**Background**

We are a survey service company that builds its own field equipment. We map the beds of ponds, rivers and harbours, often where a crewed boat is too big or unsafe. We need an uncrewed survey catamaran that carries our multibeam echo sounder along programmed lines. We will build twelve a year.

**Goals**

- Survey at 1 m/s for 2.5 hours before turning home.
- Hold 1.5 m/s with half the thrust in reserve, and turn on the spot.
- Carry our receive array (470 x 80 x 60 mm, 4.2 kg), set crosswise, and our projector (272 x 108 x 60 mm, 3.3 kg) ahead of it, their faces at least 80 mm under water.
- At the ramp one person raises both from above, to at least 60 mm above the keels. Lowered again, they return within 0.05 degrees of yaw.
- Carry two 175 mm navigation antennas (5/8-11 thread) at least 1.1 m apart.
- Stop the drive by hand from either side, and within 1 s of losing the radio link. Position reports must continue.

**Constraints**

- At most 3.1 m long, 2.3 m wide and 150 kg, batteries included.
- Works in 0.5 m of water. On the trailer nothing hangs below the keels.
- 12 V, about 1,300 W continuous, from our sealed lead batteries: 100 Ah, 330 x 170 mm, 240 mm high, 25 kg each.
- Drive mountings take 245 N per propeller, ahead and astern. The sonar mounting takes 220 N of drag, at 2 m/s with weed.
- Electronics sealed to IP65. Fresh and brackish water, full sun.
- Wearing parts of the drive are standard sizes that our own workshop can change.
- Parts and labour under EUR 12,000 a boat, without sonar, navigation instruments and computer.
- The maker is a two-person aluminium and machining workshop. No single tool or mould may cost over EUR 3,000, and only one of the two welds.

**Design reasoning**

**Thrust and loads**

1. **Two motors, no rudder.** I estimate 85 N of drag at 1.5 m/s, so half in reserve asks for 170 N. A 12 V motor at 50 A gives about 110 N at that speed. One motor with a rudder falls short; two give 220 N and leave 61%. Running them at different speeds steers the boat, even on the spot.
2. **Two load cases set the structure.** 245 N at a propeller acts 532 mm below the leg's tilt pivot: 130 N m. 220 N on the arrays acts 352 mm below the seat that holds the sonar: 77 N m.

**Hulls and frame without a mould**

3. **Bought inflatable pontoons.** Laminated hulls would need a mould beyond the tooling limit, and their hours of layup would weigh on the price aim. Twin-tube fishing-boat pontoons, 2,690 x 520 x 286 mm, carry about 495 kg together (estimate), nearly four times the boat's 130 kg. Each has two separate bladders. The hulls' centres lie 1,050 mm apart, which leaves a 530 mm gap for the 480 mm sonar bracket.
4. **Two welded side frames, bolted together.** One welded frame would be 1,930 mm wide over its outriggers, awkward to coat and store. I weld each side mainly from 25 x 25 x 3 tube in 6061-T6 and join the sides by two cross members with eight M8 bolts. Sleeves inside the tubes take the bolts' pull, which would otherwise crush the walls. Eight webbing straps hold the hulls.

**Motors outside the hulls**

5. **Position.** Between the hulls the propellers would share the gap with the sonar and stir its water. Outside, 885 mm from the centreline, the blades clear the hull by 133 mm (398 between centres, less radii of 127 and 138). The price is beam: 2,024 mm over the blades.
6. **Legs that tilt and slide.** A fixed leg would stand below the keels on the trailer. Mine tilts 90 degrees in ten notches, and its shaft slides 320 mm and, fully lowered, swivels half a turn, inboard only.
   - Shaft, 28.6 mm tube with a 3.2 mm wall: 245 N x 404 mm / 1,452 mm³ = 68 MPa where it leaves its carrier, against 276 MPa yield.
   - Latch bar: 130 N m / 101 mm = 1.29 kN, or 640 N on each end and about 7 MPa on the nylon notches.
   - Outrigger, 40 x 25 x 3: 119 N m / 4,884 mm³ = 24 MPa in torsion, and 245 N x 235 mm / 3,555 mm³ = 16 MPa in bending; together 45 MPa, against about 105 MPa yield beside a weld.
   - Swivel stop: a pod reaches 280 mm aft of its shaft. With both swung outboard the boat would be 2 x (885 + 280) = 2,330 mm wide, 30 mm too much; inboard the blades pass 36 mm under the hull. So a 4 mm pin in the carrier's top runs in a notch round half of the shaft's collar. It stands 8 mm high, and lets go of a shaft that is raised farther.
7. **Bolts carry the thrust.** Hand clamps alone can work loose, so they only steady the bracket. Four M8 screws hold it; astern thrust pulls the lower two with about 245 x 500 / (2 x 62.5) = 980 N each.
8. **Pods of our own.** Bought trolling motors would save many hours, but would tie the wear parts to their maker. Two through-bolts open this pod. Inside are a 608 and a 6000 bearing, two 10 x 22 x 7 seals and 10 x 20 mm brushes, which carry 50 A / 2 cm² = 25 A/cm². The motor gives 0.056 N m/A x 47 A = 2.6 N m, about 2.5 after friction. The propeller sits directly on the armature shaft, with no gearbox to seal.

**A sonar that returns to its angle**

9. **A sliding strut.** A hinged arm would sweep the arrays through the gap and put its pivot play into their angle. A 40 mm square aluminium strut slides straight up by 80 mm instead. It rises ahead of the electronics case, and is cranked 132 mm aft to stand over the receiver.
10. **Pins locate, bolts hold.** The guide has 0.5 mm of play, so it can't set the angle. The strut's head lands on two pins 123 mm apart, one in a hole and one in a slot. Their 0.04 mm play allows 0.037 degrees from stop to stop. Two swing bolts clamp the head; their nuts are only slackened, so none is dropped overboard. The motion sensor sits on the strut's foot with the arrays, and so measures the strut's bending too.

**Power, heat and stopping**

11. **Two batteries in parallel.** 1,300 W / 12 V = 108 A, or 54 A each behind a 75 A fuse. At 1 m/s I expect 24 A for the motors and 11 A for the rest. Counting 170 Ah as usable at that rate and turning home at 35%, that gives 110 / 35 = 3.1 hours.
12. **A sealed case with its heat sink outside.** A fan and openings would give up IP65. A 6 mm plate closes a window in a bought IP67 case and carries the units; a finned sink hangs from it between the hulls. 130 W / (4.5 + 3) W/K = 17 K of rise under way. The sun's heat on the case still has to be added.
13. **Stops in series.** A stop button on each outrigger and a watchdog relay lie in the contactor's coil circuit. The relay drops 0.4 s after the link fails. Radio and navigation are fed ahead of the contactor and stay on.
14. **Antennas and cables.** A 1,400 mm boom holds the antennas 1,280 mm apart. Cables enter the case through sealed glands. Each motor lead has a loose turn for tilting and sliding, and the spare sonar cable lies coiled round the strut.

**Making twelve boats**

- Frame: sawn and drilled stock tube, TIG-welded; bushes are tapped after welding.
- Motor brackets, carriers, collars and propellers: sintered PA12. Injection moulds wouldn't repay at 24 pieces a year. Ribs and pockets cost nothing extra.
- Nose bells: sand-cast A356 with drafted skegs; the motor's seats are milled in one set-up so that they stay in line.
- Plates and sonar bracket: laser-cut 5052, so the bracket's two lips can be bent.
- Dock, head and strut: milled 6061. Shafts, sleeves and pins: turned.
- Battery boxes: rotationally moulded HDPE; lids vacuum-formed over a simple tool.
- Bought: pontoons, case, controllers, magnets, laminations, bearings, seals and fasteners.

**Assembly and service**

1. Weld the side frames; bolt on cross members, case rails and boom.
2. Fit the sonar plate with guide and dock, and push the strut up from below. Lay the head on its pins before screwing it to the strut, so that no screw forces the angle.
3. Fit out the equipment plate on the bench, then screw it into the case.
4. Strap on the hulls; fit brackets, legs and pods. Clamp each shaft's collar with the pod in line, the propeller and the collar's screw both aft, and the notch's end against its pin; with the screw ahead, the pod would swing outboard.
5. Set in boxes and batteries, and wire with the isolator open, the battery poles last.

For brushes or bearings, take off the propeller, its drive pin and two through-bolts; the rear bell and shell come off aft. Wires hold the brushes back while the armature goes in again.

**Check against the brief**

- Size: length met, 2.74 of 3.1 m. Width met with the shafts lowered, 2.02 of 2.3 m, because the pods then swing inboard only. Raised by more than 8 mm, the shafts clear their stops; with both pods then turned outboard, the width is still missed by about 30 mm. This stays open until the swivel stop works at every height; meanwhile raised pods are stowed in line with the boat.
- Mass: 130 kg estimated; to be weighed.
- Depth of water: met, 410 of 500 mm at the skegs at the estimated waterline.
- Trailer: met with legs tilted and sonar raised; the arrays are lowest, 78 mm above the keels.
- Array depth 99 mm (80 asked), raised height 78 mm (60 asked): met at that waterline; one person lifts 12 to 13 kg.
- Yaw return: 0.037 degrees at the drawn play; to be tested by repeated lifts.
- Reserve at 1.5 m/s, endurance and turning on the spot: 61% and 3.1 hours by estimate; all to be tested afloat.
- Supply and batteries: met, 12 V from two of the given batteries. 1,300 W continuous is to be tested for heat in pods and case.
- Mounting loads: to be tested. The shaft and the outrigger hold by the stresses above; the welds, the printed brackets and the sonar's mounting need a load test.
- Antennas: met, 1,280 mm apart (1,100 asked).
- Stops: laid out for 0.4 s of the 1 s allowed, with position reports going on; both to be tested.
- IP65: to be tested, because I cut the case. The battery boxes are only splash-proof.
- Brackish water and sun: to be tested; the pods' mild steel shells depend on their coating, which has to be specified first.
- Workshop repair: met for bearings, seals and brushes; how to replace a worn commutator on its wound armature has to be worked out.
- Cost: not costed. Bought hulls, stock tube and printed nylon serve it; the pods' labour works against it.
- Tool limit: not costed; the battery boxes' mould has to be priced.
- One welder: met, all welds are in the two side frames.

Weak spots still open: the legs don't kick up when they strike ground, so the latch must be made to yield above its 1.29 kN. With a shaft raised 200 mm, the blades pass the hull by only about 8 mm, and farther up they can strike it, so raised positions are for stowing, with the motor off and the blades upright. A switch that keeps the motor off there isn't in the model yet.

design.py (build123d, millimetres) builds the pieces and their assembly, and ends with product, the parts list, where each made piece names the folder of its shop programs. Part 1 of 6:

FILE: design.py
"""Uncrewed survey catamaran: two twin-tube pontoons, a tube frame, two trolling motors and a multibeam sonar.

x is to port, y is aft, z is up from the tips of the skegs. Of each pair, copy 1 is the starboard one.
"""

import functools
import math

from build123d import *


SIDES = (-1, 1)  # starboard, port
M3_CLEAR, M4_CLEAR, M5_CLEAR, M6_CLEAR, M8_CLEAR = 3.4, 4.5, 5.5, 6.6, 9
PITCH = {3: 0.5, 4: 0.7, 5: 0.8, 6: 1, 8: 1.25, 10: 1.5, 12: 1.75}  # metric coarse
WASHERS = {6: (6.4, 12, 1.6), 8: (8.4, 16, 1.6)}  # ISO 7089: bore, outside, thickness
WASHER_T = WASHERS[6][2]
LEAD, M6_LEAD = 0.5, 0.7  # chamfers: of a plain end, of a threaded one
CENTRE_HOLE = 2  # deep, 60 degrees

# Frame
TUBE, TUBE_WALL, TUBE_R = 25, 3, 2
FRAME_Z = 600  # underside of the side frames
FRAME_TOP = FRAME_Z + TUBE
CROSS_TOP = FRAME_TOP + TUBE
STAND_TOP = CROSS_TOP + TUBE
HULL_X, HULL_Y = 525, 60  # middle of a hull
SIDE_L, SIDE_W = 1270, 276
RAIL_X = (SIDE_W - TUBE) / 2  # from the middle of the hull
RUNG_L = SIDE_W - 2 * TUBE
FRONT_Y, BOX_RUNG_Y, REAR_Y, OUTRIGGER_Y = -162, -100, 128, 405  # a bar of the side frame lies at each
NUT_INNER_X, NUT_MIDDLE_X, NUT_OUTER_X = 440, 500, 610  # threads in the rungs, from the centreline
RIVET_HOLE, RIVET_SINK, RIVET_L, RIVET_FOLD = 9, 11, 12, 12  # countersunk M6 rivet nut as set
BUSH_D, SLEEVE_D, JOINT_SLEEVE_D, SLEEVE_PLAY = 14, 10, 13, 0.2  # welded M8 bushes; sleeves round the M6 and M8 bolts that cross a tube
VENT_D = 3  # lets air and water out of a tube that is welded shut
FRONT_L, REAR_L = 2 * HULL_X + SIDE_W, 910
STAND_X, STAND_Y0, STAND_Y1 = 178, -175, 430
OUTRIGGER_W, OUTRIGGER_X0, OUTRIGGER_X1 = 40, HULL_X - SIDE_W / 2, 965
BOARD_L, BOARD_H, BOARD_WALL = 160, 60, 5
BOOM, BOOM_WALL, BOOM_X, BOOM_Y, BOOM_L = 20, 2, -315, 35, 1400

# Hulls: distance from the middle, offset of a lobe's axis, radius of a lobe. The crest is level.
LOBE_X, LOBE_R, HULL_HALF = 117, 143, 1345
HULL_ROWS = [(0, LOBE_X, LOBE_R), (550, LOBE_X, LOBE_R), (750, 107, 134), (900, 91, 120), (1075, 64, 96), (1200, 40, 70), (1290, 19, 42), (HULL_HALF, 4, 12)]
SKIN = 1
VALLEY = 0.15  # radius between the lobes, as a share of a lobe's
GUSSET_LEVEL, GUSSET_HALF, GUSSET_DEEP, GUSSET_TIP, GUSSET_BEND = 550, 1300, 21, 2.5, 400  # its underside, below the crest
BLADDER_GAP, BLADDER_T, BLADDER_HALF = 2.5, 0.6, 1260
WALL_HALF, WALL_LAP = 1290, 20  # the centre wall, and the lap of its seams on each skin
ZIP_HALF, ZIP_W, ZIP_CHAIN, ZIP_H = 1200, 14, 6, 2
VALVE_S, VALVE_D, VALVE_HOLE, VALVE_FLANGE, VALVE_NUT, VALVE_DEEP, VALVE_H = 855, 36, 37, 70, 50, 22, 10
WEB_W, WEB_T = 25, 1  # 25 mm webbing
BUCKLE_BAR, BUCKLE_AT, BUCKLE_SPAN, STRAP_SEAM = 3, 60, 18, 38  # the buckle's middle from the ring, its bars apart, the sewn overlap
STRAP_TAIL = (70, -5)  # the free end hangs over the rail, 100 long
HULL_Z = FRAME_Z - WEB_T  # the crest
STRAP_S, STRAP_ANGLE = 515, 52  # the strap's ring lies this far above the widest line
WEAR_W, WEAR_L = 30, 980  # under each rail
RING_WIRE, RING_W, RING_L = 5, 36, 30
RING_LOOP = RING_WIRE / 2 + WEB_T / 2  # middle of the webbing where it turns round a ring
RING_AT = LOBE_R + WEB_T + RING_WIRE / 2 + 0.05
GRAB_S, GRAB_FOOT = 900, 40  # a fabric loop on the gusset, by which the stern is lifted; its sewn length
GRAB_LYING_W, GRAB_LYING_R = 64, 14  # the starboard one is a roll that lies across the gusset
GRAB_STANDING_W, GRAB_STANDING_R, GRAB_REACH, GRAB_LEAN = 40, 18, 62, 55  # the port one stands, and leans aft
KNOT_X, ROPE_D = 487, 11
TIP_RING_S, TIP_RING_Z, TIP_RING_W, TIP_RING_HANG = 1358, -16, 40, 75
TOW_W, TOW_T = 38, 1.5
TOW_RUN = [(26, -1360), (40, -1328), (55, -1288), (38, -1238), (6, -1185), (-6, -1120), (-4, -1060), (24, -990), (66, -920), (74, -868), (48, -812), (42, -765), (40, -715), (36, -660), (28, -600), (21, -530)]
TOW_KNOTS = {  # where, and its bows: heading, length, radius
    (46, -808): [(158, 100, 14), (200, 70, 17), (242, 118, 11), (80, 100, 19), (30, 50, 11)],
    (40, -1300): [(140, 78, 11), (190, 50, 12)],
}

# Battery boxes
BOX_X, BOX_Y = 555, 65
TRAY_W, TRAY_L, TRAY_T = 190, 400, 3
BOX_Z = FRAME_TOP + TRAY_T
BOX_W, BOX_L, BOX_H, BOX_WALL, BOX_R, BOX_DRAFT = 186, 400, 227, 4, 12, 1.5
BOX_SCREWS = [(k * (NUT_OUTER_X - BOX_X), y - BOX_Y) for k in SIDES for y in (BOX_RUNG_Y, REAR_Y)]
HANDLE_Z, HANDLE_W, HANDLE_H, HANDLE_OUT, HANDLE_BAR, HANDLE_SCREW = 176, 56, 14, 17, 8, 20
LID_Z, LID_WALL = 192, 2.3  # the skirt's edge above the box's floor
LID_W, LID_L, LID_SKIRT, LID_H, LID_DRAFT = 210, 424, BOX_H - LID_Z, 62, 4  # inside
CROWN_W, CROWN_L, CROWN_TOP_W, CROWN_TOP_L = 188, 402, 172, 296
SKIRT_EDGE, CROWN_EDGE = 3, 5
CHANNEL_W, CHANNEL_DEEP = 110, 12
HOOD_X0, HOOD_X1, HOOD_Y0, HOOD_Y1, HOOD_CHAMFER = 30, 130, 84, 168, 30
VENT_X0, VENT_X1, VENT_OUT = 18, 54, 5  # a raised channel down each end of the lid
LID_STRAP_W, LID_BUCKLE_AT, LID_BUCKLE_SPAN, LID_SEAM, LID_TAIL = 15, 22, 12, 23, 60
MAT_T = 5
BATTERY_W, BATTERY_L, BATTERY_H = 170, 330, 205  # BCI group 31
POLE_Y, POLE_PAD_W, POLE_PAD_L, POLE_COLLAR, POLE_STUD = 125, 14, 20, 8, 16  # M8 studs on the centreline
FUSE_X, FUSE_BAR_W, FUSE_BAR_T, FUSE_STUD, FUSE_W, FUSE_H = 38, 20, 3, 25, 21, 10.5  # MRBF fuse on the insulated stud of its holder
POLE_LUG_W, POLE_LUG_T, POLE_LUG_REACH, POLE_LUG_TUBE, POLE_LUG_BORE, POLE_LUG_BARREL = 14, 2, 27, 9, 7, 13  # tube lug 25 mm2, M8
GRIP_Y, GRIP_L, GRIP_W, GRIP_H, GRIP_T = 95, 110, 16, 34, 8  # the battery's two carrying handles
PAD_W, PAD_H, PAD_T, PAD_Y = 100, 160, 48, 174  # soft sponge, squeezed by 26 to 35%; drawn out before the battery is lifted
CLIP_Z, CLIP_W, CLIP_T, CLIP_SCREW, CLIP_END, LEAD_PITCH = 174, 10, 1.2, 12, 17, 12  # P-clips under the hoods
POWER_D, LEAD_D, SONAR_D, SIGNAL_D, BRAID_D = 8, 3, 11, 7, 2.5  # cables
TIE_W, HARNESS_TIES, BOOM_TIES = 5, (-250, -135), (-385, 200, 440)
MEMBER_TIES = {FRONT_Y: (-350, 335), REAR_Y: (-378, 350)}
ISOLATOR_Y, ISOLATOR_Z, ISOLATOR_W, ISOLATOR_H, ISOLATOR_SCREW, ISOLATOR_STUD = 5, 128, 72, 36, 26, 16
STUD_D, STUD_L, STUD_Z, BOOT_D, BOOT_L = 10, 12, 16, 20, 24

# Motor bracket, about its pivot
MOTOR_X = 885
PIVOT_AFT, PIVOT_UP = 30, 32  # from the outrigger's upper aft edge
PIVOT_Y, PIVOT_Z = OUTRIGGER_Y + OUTRIGGER_W / 2 + PIVOT_AFT, CROSS_TOP + PIVOT_UP
CARRIER_W, CHEEK_PLAY, CHEEK_T, TOOTH_T, PIVOT_BOSS_T, PIVOT_SEAT = 60, 0.3, 8, 12, 16, 22
CHEEK_X = CARRIER_W / 2 + CHEEK_PLAY
BRACKET_X = CHEEK_X + PIVOT_BOSS_T
FLANK, FLANK_LEAN = [(51, -130), (49.5, -40), (44, 115)], 4  # half width at the pivot's height, y: one arc from the front to the quadrant; it leans in toward the top
BROW_R, BROW_Z, HORN, FLANK_EDGE, INNER_EDGE = 48, 9, 17, 9, 2.5  # the cheek's top runs straight from the brow to the horn, so many degrees above the pivot
QUADRANT_R, NOTCHES = 110, range(0, 91, 10)  # ten positions
TILT = NOTCHES[-1]
FIX_X, FIX_Z, FIX_PITCH, FIX_THREAD = 21.5, -PIVOT_UP - TUBE / 2, 50, 24  # four M8 screws carry the thrust, 1 kN each at most, and the clamp only steadies the bracket
FIX_RIB_X, FIX_STRAP_W, FIX_STRAP_T = 12, 16, 3  # the straps bear on the nylon with 4 MPa
PANEL_W, PANEL_Y0, PANEL_Y1, PANEL_DEEP, POCKET_Z, POCKET_H, POCKET_DEEP = 44, -94, -47, 1.5, -47, 32, 3  # on top of the bridge, and in its front
BRIDGE_TOP, BRIDGE_SET_BACK, BRIDGE_R, SILL_Y, SILL_TOP = -3, 4, 24, -42, 8
BACK_T, LEG_Y0, LEG_Y1, LEG_Z, LEG_R, LEG_GUSSET = 8, -125, -86, -82, 14, 6  # the nuts stand 16 from the board, so that the screws aren't bent
CLAMP_X, CLAMP_Z, CLAMP_D, CLAMP_L, CLAMP_THREAD, CLAMP_PIN, CLAMP_BOSS = 47, -70, 12, 90, 50, 4, 26
CLAMP_REACH, CLAMP_TURNS = 41, 4
TIP_PLAY = 0.06  # for retaining compound
TIP_D, TIP_L, CLAMP_PAD_D, CLAMP_PAD_T, CLAMP_PAD_CONE = 6, 5, 20, 8, 4
SHAFT_AFT, CARRIER_D, CARRIER_TOP, CARRIER_FOOT = 50, 46, 30, -128
LATCH_Y, LATCH_Z, LATCH_D, LATCH_END_D, LATCH_L, LATCH_TRAVEL = 17, -100, 12, 8, 84, 16
ROD_D, ROD_L, ROD_THREAD = 6, 159, 12
BUTTON_D, BUTTON_H, BUTTON_Z, BUTTON_CHAMFER, BUTTON_THREAD = 16, 14, 48, 2, 8
SPRING_SEAT, LATCH_SPRING = 10, dict(wire=0.9, outer=10, active_coils=12, free_length=55)
FRICTION_Z, FRICTION_BOSS, FRICTION_BOSS_D, FRICTION_NUT = -25, 82, 24, 76  # the nut bears on the wall behind it
COLLAR_H, COLLAR_EAR, COLLAR_SCREW_Y, COLLAR_SCREW_Z = 58, 10, 31, 50
SWIVEL_PIN, SWIVEL_PIN_L, SWIVEL_PIN_IN, SWIVEL_PIN_X, COLLAR_NOTCH = 4, 20, 12, 18.75, 9  # a pin on the carrier's outboard side lets the lowered pod swing inboard only
INSERT_D, INSERT_L, KNOB_STUD = 7, 8, 20
SHAFT_D, SHAFT_WALL, SHAFT_PITCH = 1.125 * 25.4, 25.4 / 8, 25.4 / 18  # 1-1/8 inch tube, 1-1/8-18 UNEF
SHAFT_TOP, SHAFT_THREAD, SHAFT_PILOT, SHAFT_PILOT_PLAY = 1015, 37, 16, 0.05  # the pilot is sealed in the socket and stands on its floor
WIRE_D, WIRE_X = 6, 5.8
PLUG_Z, PLUG_H, PLUG_W, PLUG_T = 792, 54, 24, 14

# Motor pod: z runs aft from the nose bell's joint face, y points down
POD_D, POD_Z = 92, 150
SHELL_BORE, SHELL_L, SHELL_LEAD, SEAL_LEAD, ARBOR_LEAD = 84, 156, 1.5, 1, 0.8
YOKE_BORE, YOKE_Z0, YOKE_Z1 = 80, 42, 144  # behind the magnets the wall is 6 thick, to carry their flux
SPIGOT_D, SPIGOT_L, GROOVE_D, GROOVE_AT, GROOVE_W, LEAD_IN = SHELL_BORE - 0.06, 8, 81, 2.5, 2.7, 0.6  # for O-ring 80 x 2
INDEX, INDEX_D, INDEX_L, INDEX_PLAY, INDEX_BOSS = (0, 44.1), 2, 8, 0.1, 7  # a dowel sets the shell, and so the magnets, to the brushes
NOSE_L, NOSE_STRAIGHT, NOSE_WALL, MOUTH_D = 118, 55, 6, 74
SKEG_T, SKEG_ROOT, SKEG_TIP, SKEG_AFT, CAST_FILLET = 7, 88, 24, 6, 3
SOCKET_Z, SOCKET_D, SOCKET_TOP, SOCKET_WAY = -45, 42, 84, 18
SOCKET_THREAD, SOCKET_CORE, SOCKET_DEEP, SOCKET_BORE = 20, 23, 34, 26  # depths from the socket's top, and the bore for the shaft's pilot
SOCKET_GROOVE_D, SOCKET_GROOVE_AT = 29.1, 26  # squeezes O-ring 26 x 2 by 21%
BRIDGE_W, BRIDGE_Z, SEAT_Z, SEAT_BOSS = 14, -10, SPIGOT_L, 34
BEARING_D, BEARING_BORE, BEARING_W, SEAT_RELIEF = 22, 8, 7, 18  # 608, takes the thrust ahead
REAR_BEARING_D, REAR_BEARING_W, REAR_RELIEF = 26, 8, 19  # 6000, takes the thrust astern
TIE_X, TIE_L, PLATE_SCREW_X = 34, 170, 22
BRUSH_PLATE_D, BRUSH_PLATE_T, BRUSH_PLATE_HOLE, LUG_HOLE = 80, 5, 28, 9
BRUSH_W, BRUSH_H, BRUSH_END, BRUSH_WEAR, BRUSH_PEG = 10, 20, 28, 7, 7  # 25 A/cm2 at 50 A
HOLDER_X0, HOLDER_X1, HOLDER_Y0, HOLDER_Y1, HOLDER_H, HOLDER_BACK = -12, 16, 14.5, 39.5, 23, 37.5
HOLDER_SCREW, HOLDER_THREAD, HOLDER_PLAY, HOLDER_R = (8.5, 26), 9, 0.15, 2
KEEPER, KEEPER_D, KEEPER_LIFT = (22, 14), 2, 1.5  # a wire through holder and brush holds it back while the armature goes in
TERMINAL = (22, 17)  # M6, in the holder's thick wall
LUG_W, LUG_T, LUG_REACH, LUG_TUBE, LUG_BORE, LUG_BARREL = 11, 2, 20.5, 6.8, 4.8, 9  # tube lug 10 mm2, M6
BRAID_Y, BRAID_SLOT, BRAID_SEAT, BRAID_SEAT_D, BRAID_SEAT_L = 26, 4, (-8.5, 32), 3, 8
BRUSH_SPRING = dict(wire=0.6, outer=9, active_coils=7, free_length=30)  # 5.6 N on a new brush, 3.7 N on a worn one
COMMUTATOR_D, COMMUTATOR_BORE, COMMUTATOR_Z0, COMMUTATOR_Z1 = 26, 10, 11, 42
STACK_D, STACK_Z, STACK_L, SLOTS, END_TURNS, AIR_GAP, MAGNET_ARC = 61, 60, 70, 12, 16, 0.6, 135
TOOTH_W, SLOT_ROOT, SLOT_SHOULDER, SLOT_NECK, SLOT_MOUTH, SLOT_LINER = 3.4, 14, 27.5, 29, 2.2, 0.2  # 1.8 T in the teeth; the copper fills 44% of a slot
ARBOR_D, ARBOR_COLLAR, ARBOR_PRESS, ARBOR_K5, JOURNAL_D, JOURNAL_PLAY, END_PLAY = 12, 14, 0.03, 0.005, 10, 0.03, 0.5
STACK_LAND, STACK_PLAY = 12, 0.03  # the stack slides on in retaining compound, and only its last 12 are pressed, with 10 kN at most
RAMP, SEAT_RAMP, JOURNAL_RAMP = 15, 0.25, 0.9  # lead-ins: their angle, and their height before commutator and stack, and before the seals
SEAL_D, SEAL_W, SEAL_BOSS, BELL_FLOOR, BELL_RIM, BELL_L, BELL_RECESS = 22, 7, 34, 9, 16, 25, 85
ARBOR_SHOULDER = SHELL_L - SPIGOT_L
DRIVE_PIN_D, DRIVE_PIN_L = 3, 28
DRIVE_PIN_Z, ARBOR_THREAD, ARBOR_END, HUB_Z0, HUB_SEAT, HUB_Z1 = (SHELL_L + z for z in (31, 59, 75, 18, 62, 79))
THRUST = 245
PROP_PITCH, HUB_WALL, CAMBER, TRAILING_EDGE = 110, 3.5, 0.02, 1  # takes the motor's 50 A at 1,400 rpm and 1.7 m/s
BLADE_ROWS = [(24, 40, 11, 0), (45, 42, 9, 0), (70, 40, 6.5, 3), (95, 33, 4.5, 8), (114, 23, 3, 14), (124.5, 10, 2, 20)]  # radius, chord, thickness, sweep: 254 over the tips

# Sonar
SONAR_Y, SONAR_Z = 20, 375  # the receiver's middle; the top of the bracket, 35 under water, which puts the arrays' faces 100 deep
DECK_W, DECK_Y0, DECK_Y1, DECK_T, DECK_BOLT = 220, -404, 150, 8, 90
SONAR_LIFT = 80  # brings the arrays' faces 78 above the keels
STRUT_Y, STRUT_W, STRUT_SCREW, STRUT_THREAD = -112, 40, 11, 25  # it rises ahead of the case and its open lid
NECK_SLOPE, NECK_STUB, NECK_R = 30, 8, 10  # below its guide it is cranked aft, and stands on the middle of the cross arm
FOOT_W, FOOT_T, FOOT_Y0, FOOT_Y1, FOOT_THREAD, FLANGE_BOLT = 110, 10, -140, 130, 18, (41, 30)
STEM_ROWS = (-85, -128)  # the foot reaches over the lipped part of the stem, which is bolted to it from below
SUNK_HEAD = 17.92  # ISO 10642, M8
HEAD_W, HEAD_L, HEAD_T, HEAD_R, HEAD_BORE, HEAD_BORE_DEEP = 180, 60, 16, 6, 15, 8.5
DOCK_H, DOCK_THREAD, WAY_W, WAY_R = 35, 18, 48, 8
GUIDE_W, GUIDE_PLAY, GUIDE_LEAD, GUIDE_BOLT, GUIDE_RIM = 54, 0.5, 1, (40, 20), 12
LOCATOR, LOCATOR_D, LOCATOR_PRESS, LOCATOR_PLAY = (58, 21), 8, 0.03, 0.04  # two pins bring the head back within 0.02 degrees of yaw
LOCATOR_IN, LOCATOR_OUT, LOCATOR_NOSE = 14, 12, 4
PIN_SLOT = 2  # of two pins, the second stands in a slot that is so much longer toward the first
SWING_X, SWING_Z, SWING_PIN, SWING_PIN_L, SWING_TURNS = 79, 24, 8, 45, 2  # two swing bolts hold it down, with 8 kN each
SWING_GROOVE = 0.6  # deep, at the outer end of a swing bolt's pin
SWING_L, SWING_THREAD, EYE_D, EYE_W, EYE_HOLE, EYE_PLAY = 45, 22, 18, 9, 8.06, 0.5  # DIN 444 B, M8 x 45
FLANGE_NUT_D, FLANGE_NUT_H, FLANGE_NUT_EDGE = 17.9, 8, 1.2  # DIN 6923, M8
PLUNGER_D, PLUNGER_PITCH, PLUNGER_THREAD, PLUNGER_PIN, PLUNGER_TRAVEL, PLUNGER_Z, PLUNGER_GAP = 16, 1.5, 26, 8, 8, 20, 0.5
INDEX_HOLE, INDEX_DEEP = 9, 10  # in the strut, one for each end of the lift
LIFT_SCREW, LIFT_W, LIFT_H, LIFT_BAR, LIFT_FOOT = 58.5, 26, 41, 10, 7  # bridge handle, 117 between centres
STEM_W, STEM_L, STEM_LIP, TEE_W, TEE_L, TEE_T, TEE_BEND, LIP_START = 125, 515, 28, 480, 110, 4, 5, 75
ARRAY_H, ARRAY_R, ARRAY_SOCKET_Z = 60, 38, -20  # both arrays are potted, with rounded bellies
RECEIVER_W, RECEIVER_L, RECEIVER_BOLT, RECEIVER_SOCKET_X = 470, 80, 190, -120
SONAR_DRAG = 220  # N at 2 m/s, with weed on the head
PROJECTOR_Y, PROJECTOR_W, PROJECTOR_L, PROJECTOR_TAPS = -334, 108, 272, [(-44, -88), (44, -88), (0, 38)]
PROBE_Z, PROBE_D, PROBE_L, PROBE_TIP_D, PROBE_PATH, PROBE_STUD, PROBE_STUD_L = -16, 18, 90, 11, 33, 12, 14
MOTION_Y, MOTION_D, MOTION_H, MOTION_BOLT, MOTION_EAR, MOTION_SOCKET = 85, 80, 70, 47, 8, (56, 45)  # behind the strut
MOTION_DOWEL, DOWEL_D, DOWEL_L, DOWEL_IN, DOWEL_PLAY = 30, 4, 12, 7, 0.04
INTERFACE_Y, INTERFACE_W, INTERFACE_L, INTERFACE_H = -277, 125, 112, 106
CLEAT, CLEAT_H, CLEAT_T, CLEAT_L, CLEAT_SCREW, CLEAT_HOLE, CLEAT_HIGH = 25, 75, 3, 100, 36, 15, 55
LEDGE_W, LEDGE_T, LEDGE_SCREW = 15, 4, 52  # along the box's front foot

# Antennas
GNSS_SPAN, GNSS_D, GNSS_H = 1280, 175, 34
POST_D, POST_H, POST_STUD, UNC_D, UNC_PITCH = 22, 25, 14, 0.625 * 25.4, 25.4 / 11  # 5/8-11 UNC
POST_LEAD, POST_RELIEF, POST_RELIEF_D, POST_THREAD = 1, 4, 12.5, 14
MAST_X, MAST_D, MAST_H, MAST_THREAD = 636, 22, 160, 16
RATCHET_H, RATCHET_FOOT, KNUCKLE_D, KNUCKLE_Z = 67, 38, 26, 26
N_SOCKET_D, N_SOCKET_X, N_SOCKET_Z, N_PLUG_D, N_PLUG_L, N_PLUG_DEEP = 16, 27, 32, 20, 24, 10
SWIVEL_H, FERRULE_H, WHIP_H, WHIP_D = 48, 75, 225, 20
STUB_X, STUB_Z, STUB_L, STUB_ANGLE = 140, 186, 128, 26

# Stop stations, one on each outrigger
STOP_X, STOP_W, STOP_H, STOP_SCREW, STOP_TRAVEL, STOP_GLAND, STOP_GLAND_L = 560, 68, 53, 40, 5, 14, 24

# Hard case, about the middle of its underside
CASE_Y = 230
CASE_W, CASE_L, CASE_R, CASE_WALL, CASE_DRAFT = 580, 430, 28, 4, 3
RIM_W, RIM_L, RIM_T, SPLIT_Z, CASE_H = 620, 470, 13, 153, 210
HINGE_Y, HINGE_D, HINGE_PIN, HINGE_X, KNUCKLE_PITCH, LID_OPEN = -243, 14, 4, 176, 24, 100
CATCH_X, CATCH_W, CATCH_Y, CATCH_Z, CATCH_OPEN = 200, 50, 243, 125, 81
ENTRIES, ENTRY_Z, ENTRY_D, ENTRY_COLLAR, ENTRY_H = (38, 102), 36, 32, 46, 24  # M32
GLANDS, GLAND_Z, GLAND_D = (-170, -125, -80), 80, 25  # M25
STOP_GLAND_X, STOP_GLAND_Z = -20, 60  # in the aft wall
BREATHER_X, BREATHER_D, BREATHER_L, BREATHER_FLATS, BREATHER_H = 40, 12, 10, 16, 7  # M12 x 1.5 vent beside that gland, under the handle
BREATHER_BORE, BREATHER_WAY, MEMBRANE_Z, MEMBRANE_T = 7, 2, 3, 0.5
WINDOW_W, WINDOW_L, WINDOW_Y = 300, 210, 55  # cut in the floor for the heat sink
FLOOR_GASKET_W, FLOOR_GASKET_Y0, FLOOR_GASKET_T, FLOOR_GAP = 400, -122, 3, 2  # closed-cell sponge, squeezed by a third
FLOOR_SCREWS = [(x, WINDOW_Y + k * (WINDOW_L / 2 + 12)) for k in SIDES for x in (-120, -40, 40, 120)]
SINK_W, SINK_L, SINK_BASE, FINS, FIN_PITCH, FIN_T, FIN_H = 292, 202, 8, 25, 12, 3, 48
SINK_SCREWS = [(-138, 26), (-102, -35), (-30, 145), (18, -35), (102, 0), (102, 145), (138, 70)]  # between the units, and between the fins
SPACER_D, SPACER_HOLE, BONDED_T = 14, 14.5, 1
PLATE_W, PLATE_Y0, PLATE_Y1, PLATE_T = 524, -160, 190, 6
PLATE_Z = CASE_WALL + FLOOR_GAP
PLATE_TOP = PLATE_Z + PLATE_T
CASE_BOLTS = [(k * STAND_X, y) for y in (REAR_Y - CASE_Y, 170) for k in SIDES]
EAR, EAR_T = 12, 3  # mounting ears of the bought units
UNITS = {  # length, width, height, places (x, y, turn), terminals (x, y, diameter)
    "Computer": (190, 120, 55, [(-150, 95, 0)], {"+": (82, -45, 5), "-": (82, -36, 5), "net": (82, 30, 12), "nav": (82, 8, 10), "pilot": (82, -14, 10)}),
    "Router": (80, 70, 26, [(20, 112, 0)], {"+": (28, -25, 5), "-": (19, -25, 5), "net": (-26, 20, 12), "sonar": (-26, -2, 12), "aerial": (26, 22, 7)}),
    "Navigation unit": (120, 85, 38, [(-185, -25, 0)], {"+": (46, 30, 5), "-": (46, 21, 5), "data": (-10, 28, 10), "fore": (-44, -28, 10), "aft": (-22, -28, 10), "motion": (4, -28, 12), "pulse": (30, -28, 9)}),
    "Converter": (100, 65, 34, [(30, 40, 0)], {"in+": (38, -16, 7), "in-": (38, 6, 7), "+": (-38, -16, 7), "-": (-38, 6, 7)}),
    "Radio modem": (60, 44, 20, [(-215, -135, 0)], {"+": (-20, 13, 5), "-": (-11, 13, 5), "data": (4, -10, 7), "aerial": (20, -10, 8)}),
    "Autopilot": (70, 44, 16, [(-105, -125, 0)], {"radio": (-24, -10, 7), "data": (-24, 10, 7), "battery": (2, -10, 7), "out": (24, 0, 8)}),
    "Control receiver": (40, 26, 12, [(-15, -125, 0)], {"out": (10, 0, 8)}),
    "Motor controller": (100, 75, 32, [(175, 25, 0), (175, 115, 0)], {"+": (-40, -24, 8), "-": (-40, 0, 8), "signal": (-40, 26, 7), "A": (40, -12, 8), "B": (40, 12, 8)}),
    "Motor breaker": (60, 40, 34, [(139, -58, 90), (92, -58, 90)], {"in": (-21, 0, 8), "out": (21, 0, 8)}),
    "Supply breaker": (60, 40, 34, [(45, -58, 90)], {"in": (-21, 0, 6), "out": (21, 0, 6)}),
    "Contactor": (48, 48, 48, [(215, -62, 0)], {"in": (12, 0, 8), "out": (-12, 0, 8), "coil+": (-5, 17, 4), "coil-": (5, 17, 4)}),
    "Battery monitor": (50, 30, 24, [(212, -140, 0)], {"in": (-17, 0, 8), "out": (17, 0, 8), "-": (0, 8, 4), "data": (0, -7, 6)}),
    "Bus bar": (100, 22, 14, [(110, -135, 0)], {"1": (36, 0, 8), "2": (12, 0, 8), "3": (-12, 0, 8), "4": (-36, 0, 8)}),
}
TERMINAL_H, AERIAL_X, AERIAL_H = 9, -12, 120
PCB_AT, PCB_W, PCB_L, PCB_T, PCB_R, PCB_STANDOFF = (-45, -45), 100, 70, 1.6, 3, 8
PCB_HOLES = [(45 * i, 30 * j) for j in SIDES for i in (-1, 0, 1)]
PCB_PLUGS = {"supply": (-26, 28), "starboard stop": (-12, 28), "port stop": (14, 28), "coil": (30, 28),
             "receiver": (-14, -29), "pilot": (-31, -29), "starboard": (14, -29), "port": (28, -29)}

LOW = (Align.CENTER, Align.CENTER, Align.MIN)
CUT = Mode.SUBTRACT


def sin(degrees):
    return math.sin(math.radians(degrees))


def cos(degrees):
    return math.cos(math.radians(degrees))


def tan(degrees):
    return math.tan(math.radians(degrees))


def corners(x, y):
    return [(i * x, j * y) for j in SIDES for i in SIDES]


def post(d, z0, z1, spots=((0, 0),), mode=Mode.ADD):
    """Round bosses or holes along z, at spots (x, y)."""
    with Locations(*[(x, y, z0) for x, y in spots]):
        Cylinder(d / 2, z1 - z0, align=LOW, mode=mode)


def post_x(d, x0, x1, spots=((0, 0),), mode=Mode.ADD):
    """The same along x, at spots (y, z)."""
    with Locations(*[((x0 + x1) / 2, y, z) for y, z in spots]):
        Cylinder(d / 2, abs(x1 - x0), rotation=(0, 90, 0), mode=mode)


def post_y(d, y0, y1, spots=((0, 0),), mode=Mode.ADD):
    """The same along y, at spots (x, z)."""
    with Locations(*[(x, (y0 + y1) / 2, z) for x, z in spots]):
        Cylinder(d / 2, abs(y1 - y0), rotation=(90, 0, 0), mode=mode)


def block(x0, x1, y0, y1, z0, z1, mode=Mode.ADD):
    with Locations(((x0 + x1) / 2, (y0 + y1) / 2, (z0 + z1) / 2)):
        Box(abs(x1 - x0), abs(y1 - y0), abs(z1 - z0), mode=mode)


def outline(points, plane=Plane.XZ, radius=0):
    """A closed sketch through points, its corners rounded if a radius is given."""
    with BuildSketch(plane) as sketch:
        with BuildLine():
            Polyline(*points, close=True)
        make_face()
        if radius:
            fillet(sketch.vertices(), radius)
    return sketch.sketch


def across(sketch, width, mode=Mode.ADD):
    """Extrudes a sketch to both sides of its plane."""
    extrude(sketch, amount=width / 2, both=True, mode=mode)


def rounded(w, l, r, z, at=(0, 0)):
    with BuildSketch(Plane.XY.offset(z)) as sketch:
        with Locations(at):
            RectangleRounded(w, l, r)
    return sketch.sketch


def hexagon(flats, z0, z1, mode=Mode.ADD):
    with BuildSketch(Plane.XY.offset(z0)) as sketch:
        RegularPolygon(flats / 2, 6, major_radius=False)
    extrude(sketch.sketch, amount=z1 - z0, mode=mode)


def tapped(d, deep, z, spots=((0, 0),), way=-1):
    """Blind threads from the face at z: the tap drill goes three pitches deeper."""
    for size, length in ((d, deep), (d - PITCH[d], deep + 3 * PITCH[d])):
        post(size, *sorted((z, z + way * length)), spots, CUT)


def reeve(nodes):
    """The way of a strap from a point, round pulleys (x, y, radius; negative: clockwise), to a point.
    Gives the straights as (start, end, heading)."""
    nodes, runs = [(*n, 0)[:3] for n in nodes], []
    for (ax, ay, ar), (bx, by, br) in zip(nodes, nodes[1:]):
        heading = math.degrees(math.atan2(by - ay, bx - ax) - math.asin((br - ar) / math.hypot(bx - ax, by - ay)))
        runs.append(((ax + ar * sin(heading), ay - ar * cos(heading)), (bx + br * sin(heading), by - br * cos(heading)), heading))
    return runs


def turn_between(a, b, radius):
    """Degrees that a strap turns from heading a to heading b round a pulley."""
    return (b - a) % 360 if radius > 0 else -((a - b) % 360)


def webbing(nodes, plane=Plane.XZ, t=WEB_T):
    """The edge-on section of a strap of thickness t that is reeved through nodes."""
    runs = reeve(nodes)
    beside = lambda p, heading, k: (p[0] - k * t / 2 * sin(heading), p[1] + k * t / 2 * cos(heading))
    with BuildSketch(plane) as section:
        with BuildLine():
            for k in SIDES:
                for a, b, heading in runs:
                    Line(beside(a, heading, k), beside(b, heading, k))
                for (_, a, h0), (b, _, h1), (x, y, r) in zip(runs, runs[1:], nodes[1:]):
                    h = h0 + turn_between(h0, h1, r) / 2
                    ThreePointArc(beside(a, h0, k), beside((x + r * sin(h), y - r * cos(h)), h, k), beside(b, h1, k))
            for p, heading in ((runs[0][0], runs[0][2]), runs[-1][1:]):
                Line(beside(p, heading, -1), beside(p, heading, 1))
        make_face()
    return section.sketch


LAYER = WEB_T + 0.02  # webbing on webbing
BUCKLE_LOOP = (BUCKLE_BAR + WEB_T) / 2


def on_run(run, along, out=0):
    """A point so far along a straight of a strap, and so far outside it."""
    (x, y), _, heading = run
    return (x + along * cos(heading) + out * sin(heading), y + along * sin(heading) - out * cos(heading))


def round_bar(run, along):
    """Where a strap folds back round a bar of its buckle."""
    return (*on_run(run, along, BUCKLE_LOOP), -BUCKLE_LOOP)


def back_over(pulley):
    """The second layer on a pulley, running the other way."""
    return (*pulley[:2], -pulley[2] - LAYER)


def cam_buckle(width, span):
    """Two cheeks and two bars: the sewn end lies round the one at +x, and the cam bites the free end on the other."""
    half, bite = span / 2 + 7, BUCKLE_LOOP + WEB_T / 2 - span / 2 - 0.1
    with BuildPart() as buckle:
        across(outline([(-half, -1.2), (half, -1.2), (half, 5), (0, 8), (-half, 5)], radius=1), width + 7)
        block(-half, half, -width / 2 - 0.5, width / 2 + 0.5, -2, 9, CUT)
        post_y(BUCKLE_BAR, -width / 2 - 1, width / 2 + 1, [(k * span / 2, BUCKLE_LOOP) for k in SIDES] + [(0, 5)])
        across(outline([(bite, 0.5), (1, 0.5), (2, 6), (half - 2, 8.5), (half - 2, 10), (bite + 2, 8), (bite, 4)]), width - 2)  # the cam and its thumb piece
    return buckle.part


# ---------------------------------------------------------------- Hulls


def lobe(s):
    """Offset and radius of a lobe at s, on a curve through the rows that never overshoots them."""
    rows, s = HULL_ROWS, abs(s)
    rates = [[(v - u) / (b[0] - a[0]) for u, v in zip(a, b)] for a, b in zip(rows, rows[1:])]
    slopes = [rates[0], *([2 * p * q / (p + q) if p * q > 0 else 0 for p, q in zip(a, b)] for a, b in zip(rates, rates[1:])), rates[-1]]
    k = min(len(rows) - 2, sum(r[0] <= s for r in rows) - 1)
    h = rows[k + 1][0] - rows[k][0]
    t = (s - rows[k][0]) / h
    return [(1 + 2 * t) * (1 - t) ** 2 * a + t * (1 - t) ** 2 * h * p + t * t * (3 - 2 * t) * b + t * t * (t - 1) * h * q
            for a, b, p, q in zip(rows[k], rows[k + 1], slopes[k], slopes[k + 1])][1:]


def stations(half, count=18):
    """Places along a hull, closer toward the tips."""
    return [half * (sin(90 * k / count) + k / count) / 2 for k in range(-count, count + 1)]


def hull_section(s, inset):
    """Two lobes, and above and below an arc that touches both."""
    c, r = lobe(s)
    rise, lean = math.sqrt((r + VALLEY * r) ** 2 - c * c), (VALLEY * r + inset) / (r + VALLEY * r)
    at = lambda x, z: Vector(x, s, z - r)
    touch = lambda i, j: at(i * c * lean, j * rise * (1 - lean))
    valleys = [Edge.make_three_point_arc(touch(-k, k), at(0, k * (rise - VALLEY * r - inset)), touch(k, k)) for k in SIDES]
    lobes = [Edge.make_three_point_arc(touch(k, k), at(k * (c + r - inset), 0), touch(k, -k)) for k in SIDES]
    return Wire([valleys[0], lobes[0], valleys[1], lobes[1]])


@functools.cache
def hull_body(inset):
    return Solid.make_loft([hull_section(s, inset) for s in stations(HULL_HALF - inset)])


VALVE_X, VALVE_R = lobe(VALVE_S)


def zip_strip(side, section):
    """Runs beside the gusset's edge; the section's points are (across, out of the skin)."""
    wires = []
    for s in stations(ZIP_HALF, 12):
        (c, r), rise = lobe(s), max(abs(s) - GUSSET_LEVEL, 0) / (GUSSET_HALF - GUSSET_LEVEL)
        angle = math.degrees(math.acos(1 - (GUSSET_DEEP + (GUSSET_TIP - GUSSET_DEEP) * rise) / r) - (ZIP_W / 2 + 2) / r)
        wires.append(Wire.make_polygon([(side * (c - (r + v) * sin(angle) + u * cos(angle)), s, (r + v) * cos(angle) + u * sin(angle) - r) for u, v in section]))
    return Solid.make_loft(wires)


def make_hull_zip():
    """A tape on each side of the chain, which stands in the skin's slit; opened, it lets the bladder out."""
    half = [(ZIP_CHAIN / 2, -SKIN), (ZIP_CHAIN / 2, 0), (ZIP_W / 2, -0.1), (ZIP_W / 2, 0.6), (ZIP_CHAIN / 2, 0.7), (ZIP_CHAIN / 2, ZIP_H)]
    with BuildPart() as zipper:
        add(zip_strip(1, half + [(-u, v) for u, v in half[::-1]]))
    return zipper.part


def hull_skin(side):
    """One lobe's skin, its panels drawn as one; both lap on the centre wall along the valleys."""
    with BuildPart() as skin:
        add(hull_body(0))
        add(hull_body(SKIN), mode=CUT)
        split(bisect_by=Plane.YZ, keep=Keep.TOP if side > 0 else Keep.BOTTOM)
        post(VALVE_HOLE, -VALVE_DEEP, 5, [(side * VALVE_X, VALVE_S)], CUT)
        add(zip_strip(side, [(i * ZIP_CHAIN / 2, j * 3 * SKIN) for i, j in ((-1, -1), (1, -1), (1, 1), (-1, 1))]), mode=CUT)
    return skin.part


def make_left_skin():
    return hull_skin(-1)


def make_right_skin():
    return hull_skin(1)


def make_centre_wall():
    """Ties the upper valley to the lower one, so that the lobes keep their shape under pressure. Its edges are turned out both ways, and welded under the skins."""
    with BuildPart() as wall:
        add(hull_body(SKIN))
        block(-WALL_LAP, WALL_LAP, -WALL_HALF, WALL_HALF, -2 * LOBE_R - 1, 1, Mode.INTERSECT)
        for k in SIDES:
            add(hull_body(2 * SKIN).split(Plane.YZ.offset(k * SKIN / 2), Keep.TOP if k > 0 else Keep.BOTTOM), mode=CUT)
    return wall.part


GUSSET_WAY = [(-GUSSET_HALF, WEB_T / 2 - GUSSET_TIP), *((k * GUSSET_LEVEL, GUSSET_BEND + WEB_T / 2 - GUSSET_DEEP, GUSSET_BEND) for k in SIDES), (GUSSET_HALF, WEB_T / 2 - GUSSET_TIP)]


def gusset_outline():
    """Seen from above, along x: its edges lie on the lobes."""
    edge = []
    for k in range(9):
        s = GUSSET_LEVEL + (GUSSET_HALF - GUSSET_LEVEL) * sin(90 * k / 8)
        (c, r), deep = lobe(s), GUSSET_DEEP + (GUSSET_TIP - GUSSET_DEEP) * sin(90 * k / 8)
        edge.append((s, c - math.sqrt(2 * r * deep - deep**2)))
    with BuildSketch() as plan:
        with BuildLine():
            for i, j in corners(1, 1):
                for k in range(0, 8, 2):
                    ThreePointArc(*[(i * x, j * y) for x, y in edge[k:k + 3]])
            for k in SIDES:
                Line((-edge[0][0], k * edge[0][1]), (edge[0][0], k * edge[0][1]))
                Line((k * edge[-1][0], -edge[-1][1]), (k * edge[-1][0], edge[-1][1]))
        make_face()
    return plan.sketch


def make_hull_gusset():
    with BuildPart() as gusset:
        across(webbing(GUSSET_WAY), LOBE_X)
        across(gusset_outline(), 4 * GUSSET_DEEP, Mode.INTERSECT)
    return gusset.part


def air_cell(inset, side):
    """One lobe, flat where it presses on its twin."""
    sections = []
    for s in stations(BLADDER_HALF - inset, 14):
        c, r = lobe(s)
        flat = inset - BLADDER_GAP + 1
        high = math.sqrt((r - inset) ** 2 - (c - flat) ** 2)
        top, foot = Vector(side * flat, s, high - r), Vector(side * flat, s, -high - r)
        sections.append(Wire([Edge.make_three_point_arc(top, (side * (c + r - inset), s, -r), foot), Edge.make_line(foot, top)]))
    return Solid.make_loft(sections)


def bladder(side):
    seat = [(side * VALVE_X, VALVE_S)]
    toe_in = math.degrees(math.atan((lobe(VALVE_S - 1)[0] - lobe(VALVE_S + 1)[0]) / 2))
    with BuildPart() as base:  # the valve's nut, welded into the film
        post(VALVE_NUT, -VALVE_DEEP, 0, seat)
        with Locations(Pos(*seat[0], -VALVE_R) * Rot(0, 0, side * toe_in)):
            Cylinder(VALVE_R - SKIN, 2 * VALVE_FLANGE, rotation=(90, 0, 0), mode=Mode.INTERSECT)
    with BuildPart() as cell:
        add(air_cell(BLADDER_GAP, side))
        add(air_cell(BLADDER_GAP + BLADDER_T, side), mode=CUT)
        add(base.part)
        post(VALVE_D, -VALVE_DEEP - 1, 1, seat, CUT)
    return cell.part


def make_left_bladder():
    return bladder(-1)


def make_right_bladder():
    return bladder(1)


def make_air_valve():
    """The cap lies flush in the domed flange, and is turned by the bar between its two finger hollows."""
    r, f = VALVE_D / 2, VALVE_FLANGE / 2
    with BuildPart() as valve:
        with BuildSketch(Plane.XZ):
            with BuildLine():
                Polyline((0, VALVE_H), (0, -VALVE_DEEP), (r, -VALVE_DEEP), (r, 0), (f, 0), (f, 1.5))
                TangentArc((0, VALVE_H), (f, 1.5), tangent=(1, 0))
            make_face()
        revolve(axis=Axis.Z)
        with Locations(*[(k * r / 2, 0, VALVE_H + r - 2) for k in SIDES]):
            Sphere(r, mode=CUT)
    return valve.part


def on_lobe(angle, radius, along=0):
    """A point of the hull's middle section, so many degrees above the widest line, moved along the tangent."""
    return (LOBE_X + radius * cos(angle) - along * sin(angle), radius * sin(angle) - LOBE_R + along * cos(angle))


RING_SPAN = 2 * math.degrees(math.asin(RING_L / 2 / RING_AT))
ON_SKIN = LOBE_R + WEB_T / 2
RAIL_PULLEYS = [(RAIL_X + i * (TUBE / 2 - TUBE_R), WEB_T + TUBE / 2 + j * (TUBE / 2 - TUBE_R), TUBE_R + WEB_T / 2) for i, j in ((1, 1), (-1, 1), (-1, -1))]
STRAP_PULLEY = (*on_lobe(STRAP_ANGLE, RING_AT), RING_LOOP)
STRAP_RUN, = reeve([STRAP_PULLEY, RAIL_PULLEYS[0]])
SEAM_AT = BUCKLE_AT - BUCKLE_SPAN
# from the free tail through the cam, round the rail and through the ring to the end that is sewn round the buckle
STRAP_WAY = [STRAP_TAIL, *map(back_over, RAIL_PULLEYS[1::-1]), round_bar(STRAP_RUN, BUCKLE_AT + BUCKLE_SPAN / 2), *RAIL_PULLEYS, (LOBE_X, -LOBE_R, -ON_SKIN), STRAP_PULLEY,
             round_bar(STRAP_RUN, BUCKLE_AT - BUCKLE_SPAN / 2), (*on_run(STRAP_RUN, SEAM_AT, LAYER + 6), 6), on_run(STRAP_RUN, SEAM_AT - STRAP_SEAM, LAYER)]
PATCH_WAY = [on_lobe(13, ON_SKIN, -3), (LOBE_X, -LOBE_R, ON_SKIN), (*on_lobe(STRAP_ANGLE - RING_SPAN, RING_AT), -RING_LOOP),
             (LOBE_X, -LOBE_R, -ON_SKIN - WEB_T - 0.02), on_lobe(16, ON_SKIN + WEB_T + 0.02, -3)]
WEAR_ARC = math.degrees((WEAR_W / 2 - 2) / ON_SKIN)
WEAR_WAY = [on_lobe(90 - WEAR_ARC, ON_SKIN, -2), (LOBE_X, -LOBE_R, ON_SKIN), on_lobe(90 + WEAR_ARC, ON_SKIN, 2)]
TAB_WAY = [(-30, WEB_T / 2), (2, WEB_T / 2 - 6, -6), (TIP_RING_S - HULL_HALF, TIP_RING_Z, RING_LOOP), (2, WEB_T / 2 - 6, 6.02 + WEB_T), (-27, 1.5 * WEB_T + 0.02)]


def make_frame_strap():
    with BuildPart() as strap:
        across(webbing(STRAP_WAY), WEB_W)
    return strap.part


def make_ring_patch():
    with BuildPart() as patch:
        across(webbing(PATCH_WAY), WEB_W)
    return patch.part


def make_wear_strip():
    with BuildPart() as strip:
        across(webbing(WEAR_WAY), WEAR_L)
    return strip.part


def make_tip_tab():
    with BuildPart() as tab:
        across(webbing(TAB_WAY), WEB_W)
    return tab.part


def grab_loop(width, *bights):
    """Its two ends lie on each other along x, and are sewn down together."""
    with BuildPart() as loop:
        across(webbing([(-GRAB_FOOT / 2, WEB_T / 2), *bights, (GRAB_FOOT / 4, WEB_T / 2 + LAYER)]), width)
    return loop.part

def make_starboard_grab_loop():
    r = GRAB_LYING_R
    return grab_loop(GRAB_LYING_W, (GRAB_FOOT / 2, WEB_T / 2 + r, r), (-GRAB_FOOT / 2, WEB_T / 2 + LAYER + r, r))


def make_port_grab_loop():
    r, heel = GRAB_STANDING_R, 5
    return grab_loop(GRAB_STANDING_W, (GRAB_FOOT / 2, WEB_T / 2 + r, r), (GRAB_REACH * cos(GRAB_LEAN), GRAB_REACH * sin(GRAB_LEAN), r), (-GRAB_FOOT / 2, WEB_T / 2 + LAYER + heel, heel))


def wire_ring(path, d=RING_WIRE):
    with BuildPart() as ring:
        with BuildSketch(Plane(path @ 0, z_dir=path % 0)):
            Circle(d / 2)
        sweep(path=path)
    return ring.part


def make_strap_ring():
    return wire_ring(rounded(RING_L, RING_W, 4, 0).wire())


def make_tip_ring():
    """A D, its straight bar along y through the origin."""
    with BuildSketch() as shape:
        with Locations((TIP_RING_W / 4, 0)):
            Circle(TIP_RING_W / 2)
        Rectangle(2 * TIP_RING_W, TIP_RING_W, align=(Align.MIN, Align.CENTER), mode=Mode.INTERSECT)
        Rectangle(TIP_RING_W / 4, TIP_RING_W, align=(Align.MIN, Align.CENTER))
        fillet(shape.vertices().group_by(Axis.X)[0], 6)
    return wire_ring(shape.wire())


def make_strap_buckle():
    return cam_buckle(WEB_W, BUCKLE_SPAN)


def tow_height(y):
    """The tow strap lies on the crests, and climbs over the frame's end bar."""
    off_bar = max(abs(y - (-SIDE_L + TUBE) / 2 + HULL_Y) - TUBE, 0)
    return 3 + (TUBE + 1.5) * (1 + cos(180 * min(off_bar / 130, 1))) / 2


def make_tow_strap():
    """Bow line of 38 mm webbing: an eye on the bow ring, a turn round the end bar, the rest tied up in bows."""
    with BuildLine() as line:
        Spline(*[(x, y, tow_height(y)) for x, y in TOW_RUN])
    path, sections = line.edge(), []
    for k in range(41):
        along, width = path % (k / 40), min(TOW_W, 12 + 14 * k)
        with BuildSketch(Plane(path @ (k / 40), x_dir=along.cross(Vector(0, 0, 1)), z_dir=along)) as section:
            Rectangle(width, TOW_T)
        sections.append(section.sketch)
    bar_y, bar_z = (-SIDE_L + TUBE) / 2 - HULL_Y, WEB_T + TUBE / 2
    with BuildSketch(Plane.YZ.offset(TOW_RUN[-3][0])) as turn:
        with Locations((bar_y, bar_z + 1.5)):
            RectangleRounded(TUBE + 2 * TOW_T, TUBE + 2 * TOW_T + 3, TUBE_R + TOW_T)
        with Locations((bar_y, bar_z)):
            RectangleRounded(TUBE, TUBE, TUBE_R, mode=CUT)
    with BuildPart() as strap:
        loft(sections)
        across(turn.sketch, TOW_W - 16)
        for (x, y), bows in TOW_KNOTS.items():
            knot = (x, y, tow_height(y) + 8)
            for heading, length, r in bows:
                plane = Plane(knot, x_dir=(cos(heading), sin(heading), 0), z_dir=(sin(heading), -cos(heading), 0))
                across(webbing([(0, 0), (length - r, r - 6, r), (0, 5)], plane, TOW_T), TOW_W)
            with Locations(knot):
                Sphere(13)
        eye = Pos(TIP_RING_W / 2, -TIP_RING_S, TIP_RING_Z) * Rot(TIP_RING_HANG + 90, 0, 0) * Pos(0, 0, TIP_RING_W / 4)
        with Locations(eye):
            Torus(RING_WIRE + 0.03, RING_WIRE / 2)
        post(RING_WIRE - 0.5, eye.position.Z, 4, [(eye.position.X + RING_WIRE + 0.2, eye.position.Y)])
    return strap.part


# ---------------------------------------------------------------- Frame


def box_tube(x0, x1, holes=(), w=TUBE, h=TUBE, wall=TUBE_WALL):
    """Aluminium tube along x, with holes (x, diameter in the top wall, diameter in the bottom wall)."""
    with BuildPart() as tube:
        with BuildSketch(Plane.YZ.offset(x0)):
            RectangleRounded(w, h, TUBE_R)
            Rectangle(w - 2 * wall, h - 2 * wall, mode=CUT)
        extrude(amount=x1 - x0)
        for x, top, bottom in holes:
            post(top, 0, h, [(x, 0)], CUT)
            post(bottom, -h, 0, [(x, 0)], CUT)
    return tube.part


def rivet_holes(places):
    with Locations(*[(x, 0, TUBE / 2) for x in places]):
        CounterSinkHole(RIVET_HOLE / 2, RIVET_SINK / 2, depth=2 * TUBE_WALL, counter_sink_angle=90)


# A sleeve goes in through the wall on the side of the bolt's head or nut, and stands on the other wall.
SLEEVE_ON_TOP, SLEEVE_BELOW = (SLEEVE_D + SLEEVE_PLAY, M6_CLEAR), (M6_CLEAR, SLEEVE_D + SLEEVE_PLAY)
JOINT_HOLE, BUSH_HOLE = (JOINT_SLEEVE_D + SLEEVE_PLAY, M8_CLEAR), (BUSH_D + SLEEVE_PLAY,) * 2
JOINT_XS = {FRONT_Y: (NUT_INNER_X, NUT_OUTER_X), REAR_Y: (HULL_X - RAIL_X, NUT_INNER_X)}  # two M8 bolts at each end of a cross member
RUNG_NUTS = [x - HULL_X for x in (NUT_MIDDLE_X, NUT_OUTER_X)]
FRONT_RUNG_HOLES = [(x - HULL_X, *BUSH_HOLE) for x in JOINT_XS[FRONT_Y]]
REAR_RUNG_HOLES, INNER_RAIL_HOLES = [(NUT_INNER_X - HULL_X, *BUSH_HOLE)], [(REAR_Y, *BUSH_HOLE)]
CENTRE_HOLES = [(x, *SLEEVE_BELOW) for x in (BOOM_X, *(k * x for x in (DECK_BOLT, STAND_X) for k in SIDES))]
FRONT_HOLES, REAR_HOLES = (CENTRE_HOLES + [(k * x, *JOINT_HOLE) for k in SIDES for x in xs] for xs in JOINT_XS.values())
STAND_HOLES = [(FRONT_Y, *SLEEVE_ON_TOP), (REAR_Y, *SLEEVE_ON_TOP), (CASE_Y + CASE_BOLTS[-1][1], *SLEEVE_BELOW)]
BOOM_HOLES = [*((y - BOOM_Y, *SLEEVE_ON_TOP) for y in (FRONT_Y, REAR_Y)), *((k * GNSS_SPAN / 2, *SLEEVE_BELOW) for k in SIDES)]
STOP_SCREWS = [(STOP_X + k * STOP_SCREW, 0) for k in SIDES]
OUTRIGGER_BUSHES = [(MOTOR_X + k * FIX_X, 0) for k in SIDES]
BOARD_BUSHES = [(k * FIX_X, (TUBE + BOARD_H) / 2 - FIX_PITCH) for k in SIDES]


def make_rail():
    return box_tube(-SIDE_L / 2, SIDE_L / 2)


def make_inner_rail():
    return box_tube(-SIDE_L / 2, SIDE_L / 2, INNER_RAIL_HOLES)


def side_bar(bushes=(), nuts=()):
    """Lies between the rails of a side frame."""
    with BuildPart() as bar:
        add(box_tube(-RUNG_L / 2, RUNG_L / 2, bushes))
        post(VENT_D, -TUBE, 0, mode=CUT)
        if nuts:
            rivet_holes(nuts)
    return bar.part


def make_end_bar():
    """Closes each end of a side frame; a third lies under the outrigger."""
    return side_bar()


def make_front_rung():
    return side_bar(FRONT_RUNG_HOLES)


def make_rung():
    return side_bar(nuts=RUNG_NUTS)


def make_rear_rung():
    return side_bar(REAR_RUNG_HOLES, RUNG_NUTS)


def make_frame_bush():
    """Welded into both walls of its tube; M8 right through."""
    return ring(8, BUSH_D, TUBE)


def make_front_cross_member():
    return box_tube(-FRONT_L / 2, FRONT_L / 2, FRONT_HOLES)


def make_rear_cross_member():
    return box_tube(-REAR_L / 2, REAR_L / 2, REAR_HOLES)


def make_stand_rail():
    return box_tube(STAND_Y0, STAND_Y1, STAND_HOLES)


def make_outrigger():
    with BuildPart() as arm:
        add(box_tube(OUTRIGGER_X0, OUTRIGGER_X1, w=OUTRIGGER_W))
        post(4, 0, TUBE, STOP_SCREWS, CUT)  # M4
        post_y(BUSH_D + SLEEVE_PLAY, -OUTRIGGER_W, OUTRIGGER_W, OUTRIGGER_BUSHES, CUT)
    return arm.part


def make_antenna_boom():
    return box_tube(-BOOM_L / 2, BOOM_L / 2, BOOM_HOLES, BOOM, BOOM, BOOM_WALL)


def make_clamp_board():
    """Welded under the outrigger's end, so that the motor's clamp grips metal only."""
    with BuildPart() as board:
        add(box_tube(-BOARD_L / 2, BOARD_L / 2, w=OUTRIGGER_W, h=BOARD_H, wall=BOARD_WALL))
        post_y(BUSH_D + SLEEVE_PLAY, -OUTRIGGER_W, OUTRIGGER_W, BOARD_BUSHES, CUT)
    return board.part


def make_board_bush():
    """Welded into both walls of the outrigger or the clamp board; M8 from aft, for a screw of the motor bracket."""
    with BuildPart() as bush:
        add(ring(8 - PITCH[8], BUSH_D, OUTRIGGER_W))
        post(8, OUTRIGGER_W - FIX_THREAD, OUTRIGGER_W, mode=CUT)
    return bush.part


def make_tube_plug():
    inside = TUBE - 2 * TUBE_WALL
    with BuildPart() as plug:
        extrude(rounded(TUBE, TUBE, TUBE_R, 0), amount=2)
        extrude(rounded(inside - 2, inside - 2, 1, 0), amount=-13)
        for z in (-3, -6, -9, -12):  # ribs
            extrude(rounded(inside + 0.08, inside + 0.08, 0.5, z), amount=1)
        extrude(rounded(inside - 5, inside - 5, 1, 0), amount=-13, mode=CUT)
    return plug.part


def make_rivet_nut():
    """As set: its neck is folded to a collar behind the wall."""
    r, sink = RIVET_HOLE / 2, (RIVET_SINK - RIVET_HOLE) / 2
    fold = [(r, -TUBE_WALL), (RIVET_FOLD / 2, -TUBE_WALL), (RIVET_FOLD / 2, -TUBE_WALL - 1.6), (r, -TUBE_WALL - 1.6)]
    with BuildPart() as nut:
        revolve(outline([(3.6, 0), (r + sink, 0), (r, -sink), *fold, (r, -RIVET_L), (3, -RIVET_L), (3, -6), (3.6, -6)]), Axis.Z)
    return nut.part


SLEEVE_H, BOOM_SLEEVE_H, SLEEVE_LEAD = TUBE - TUBE_WALL, BOOM - BOOM_WALL, 0.3


def sleeve(bore, outside, length):
    with BuildPart() as part:
        post(outside, 0, length)
        chamfer(part.edges().filter_by(GeomType.CIRCLE), SLEEVE_LEAD)
        post(bore, 0, length, mode=CUT)
    return part.part


def make_frame_sleeve():
    return sleeve(M6_CLEAR, SLEEVE_D, SLEEVE_H)


def make_joint_sleeve():
    return sleeve(M8_CLEAR, JOINT_SLEEVE_D, SLEEVE_H)


def make_boom_sleeve():
    return sleeve(M6_CLEAR, SLEEVE_D, BOOM_SLEEVE_H)


# ---------------------------------------------------------------- Battery boxes


def tub(inset, height):
    """The battery box, or with an inset its room; the floor's edge is rounded."""
    with BuildPart() as body:
        extrude(rounded(BOX_W - 2 * inset * (1 - tan(BOX_DRAFT)), BOX_L - 2 * inset * (1 - tan(BOX_DRAFT)), BOX_R - inset, inset), amount=height - inset, taper=-BOX_DRAFT)
        fillet(body.edges().group_by(Axis.Z)[0], 7 - inset)
    return body.part


def box_wall(turn, half, z, along=0):
    """The outside of a wall of the battery box, z outward: turn 0 is aft, 90 starboard."""
    return Rot(0, 0, turn) * Pos(along, half + z * tan(BOX_DRAFT), z) * Rot(-90 - BOX_DRAFT, 0, 0)


HANDLE_SEATS = [box_wall(turn, BOX_L / 2, HANDLE_Z) for turn in (180, 0)]
HANDLE_HOLES = [seat * Pos(k * HANDLE_SCREW, 0) for seat in HANDLE_SEATS for k in SIDES]
ISOLATOR_SEAT = box_wall(90, BOX_W / 2, ISOLATOR_Z, ISOLATOR_Y)
ISOLATOR_HOLES = [ISOLATOR_SEAT * Pos(x, y) for x, y in corners(ISOLATOR_SCREW, ISOLATOR_SCREW)]


# a clip for each lead, on the inboard wall: side of the boat, the lead's y, and the side of the lead that its screw is on
CLIP_SEATS = {k: [box_wall(90 * k, BOX_W / 2, CLIP_Z, k * y) * Rot(0, 0, 90 - 90 * j * k) for y, j in leads]
              for k, leads in ((-1, ((-POLE_Y, 1), (POLE_Y, -1))), (1, ((-POLE_Y, 1), (POLE_Y, -1), (POLE_Y + LEAD_PITCH, 1))))}
CLIP_HOLES = {k: [seat * Pos(CLIP_SCREW, 0) for seat in seats] for k, seats in CLIP_SEATS.items()}
STARBOARD_BOX_HOLES, PORT_BOX_HOLES = HANDLE_HOLES + CLIP_HOLES[-1], HANDLE_HOLES + CLIP_HOLES[1] + ISOLATOR_HOLES
CLIP_R = (POWER_D + CLIP_T) / 2
CLIP_AXIS = CLIP_R + CLIP_T / 2


def make_cable_clip():
    upper, bend = 1.5 * CLIP_T + 0.01, 1 + CLIP_T / 2
    with BuildPart() as clip:
        across(webbing([(CLIP_END, CLIP_T / 2), (0, CLIP_AXIS, -CLIP_R), (CLIP_R + bend, upper + bend, bend), (CLIP_END, upper)], t=CLIP_T), CLIP_W)
        post(4.4, 0, 3 * CLIP_T, [(CLIP_SCREW, 0)], CUT)
    return clip.part


def battery_box(wall_holes):
    with BuildPart() as box:
        add(tub(0, BOX_H))
        add(tub(BOX_WALL, BOX_H + 1), mode=CUT)
        post(M6_CLEAR, -1, 2 * BOX_WALL, BOX_SCREWS, CUT)
        with Locations(*wall_holes):
            Cylinder(M4_CLEAR / 2, 4 * BOX_WALL, mode=CUT)
    return box.part


def make_starboard_battery_box():
    return battery_box(STARBOARD_BOX_HOLES)
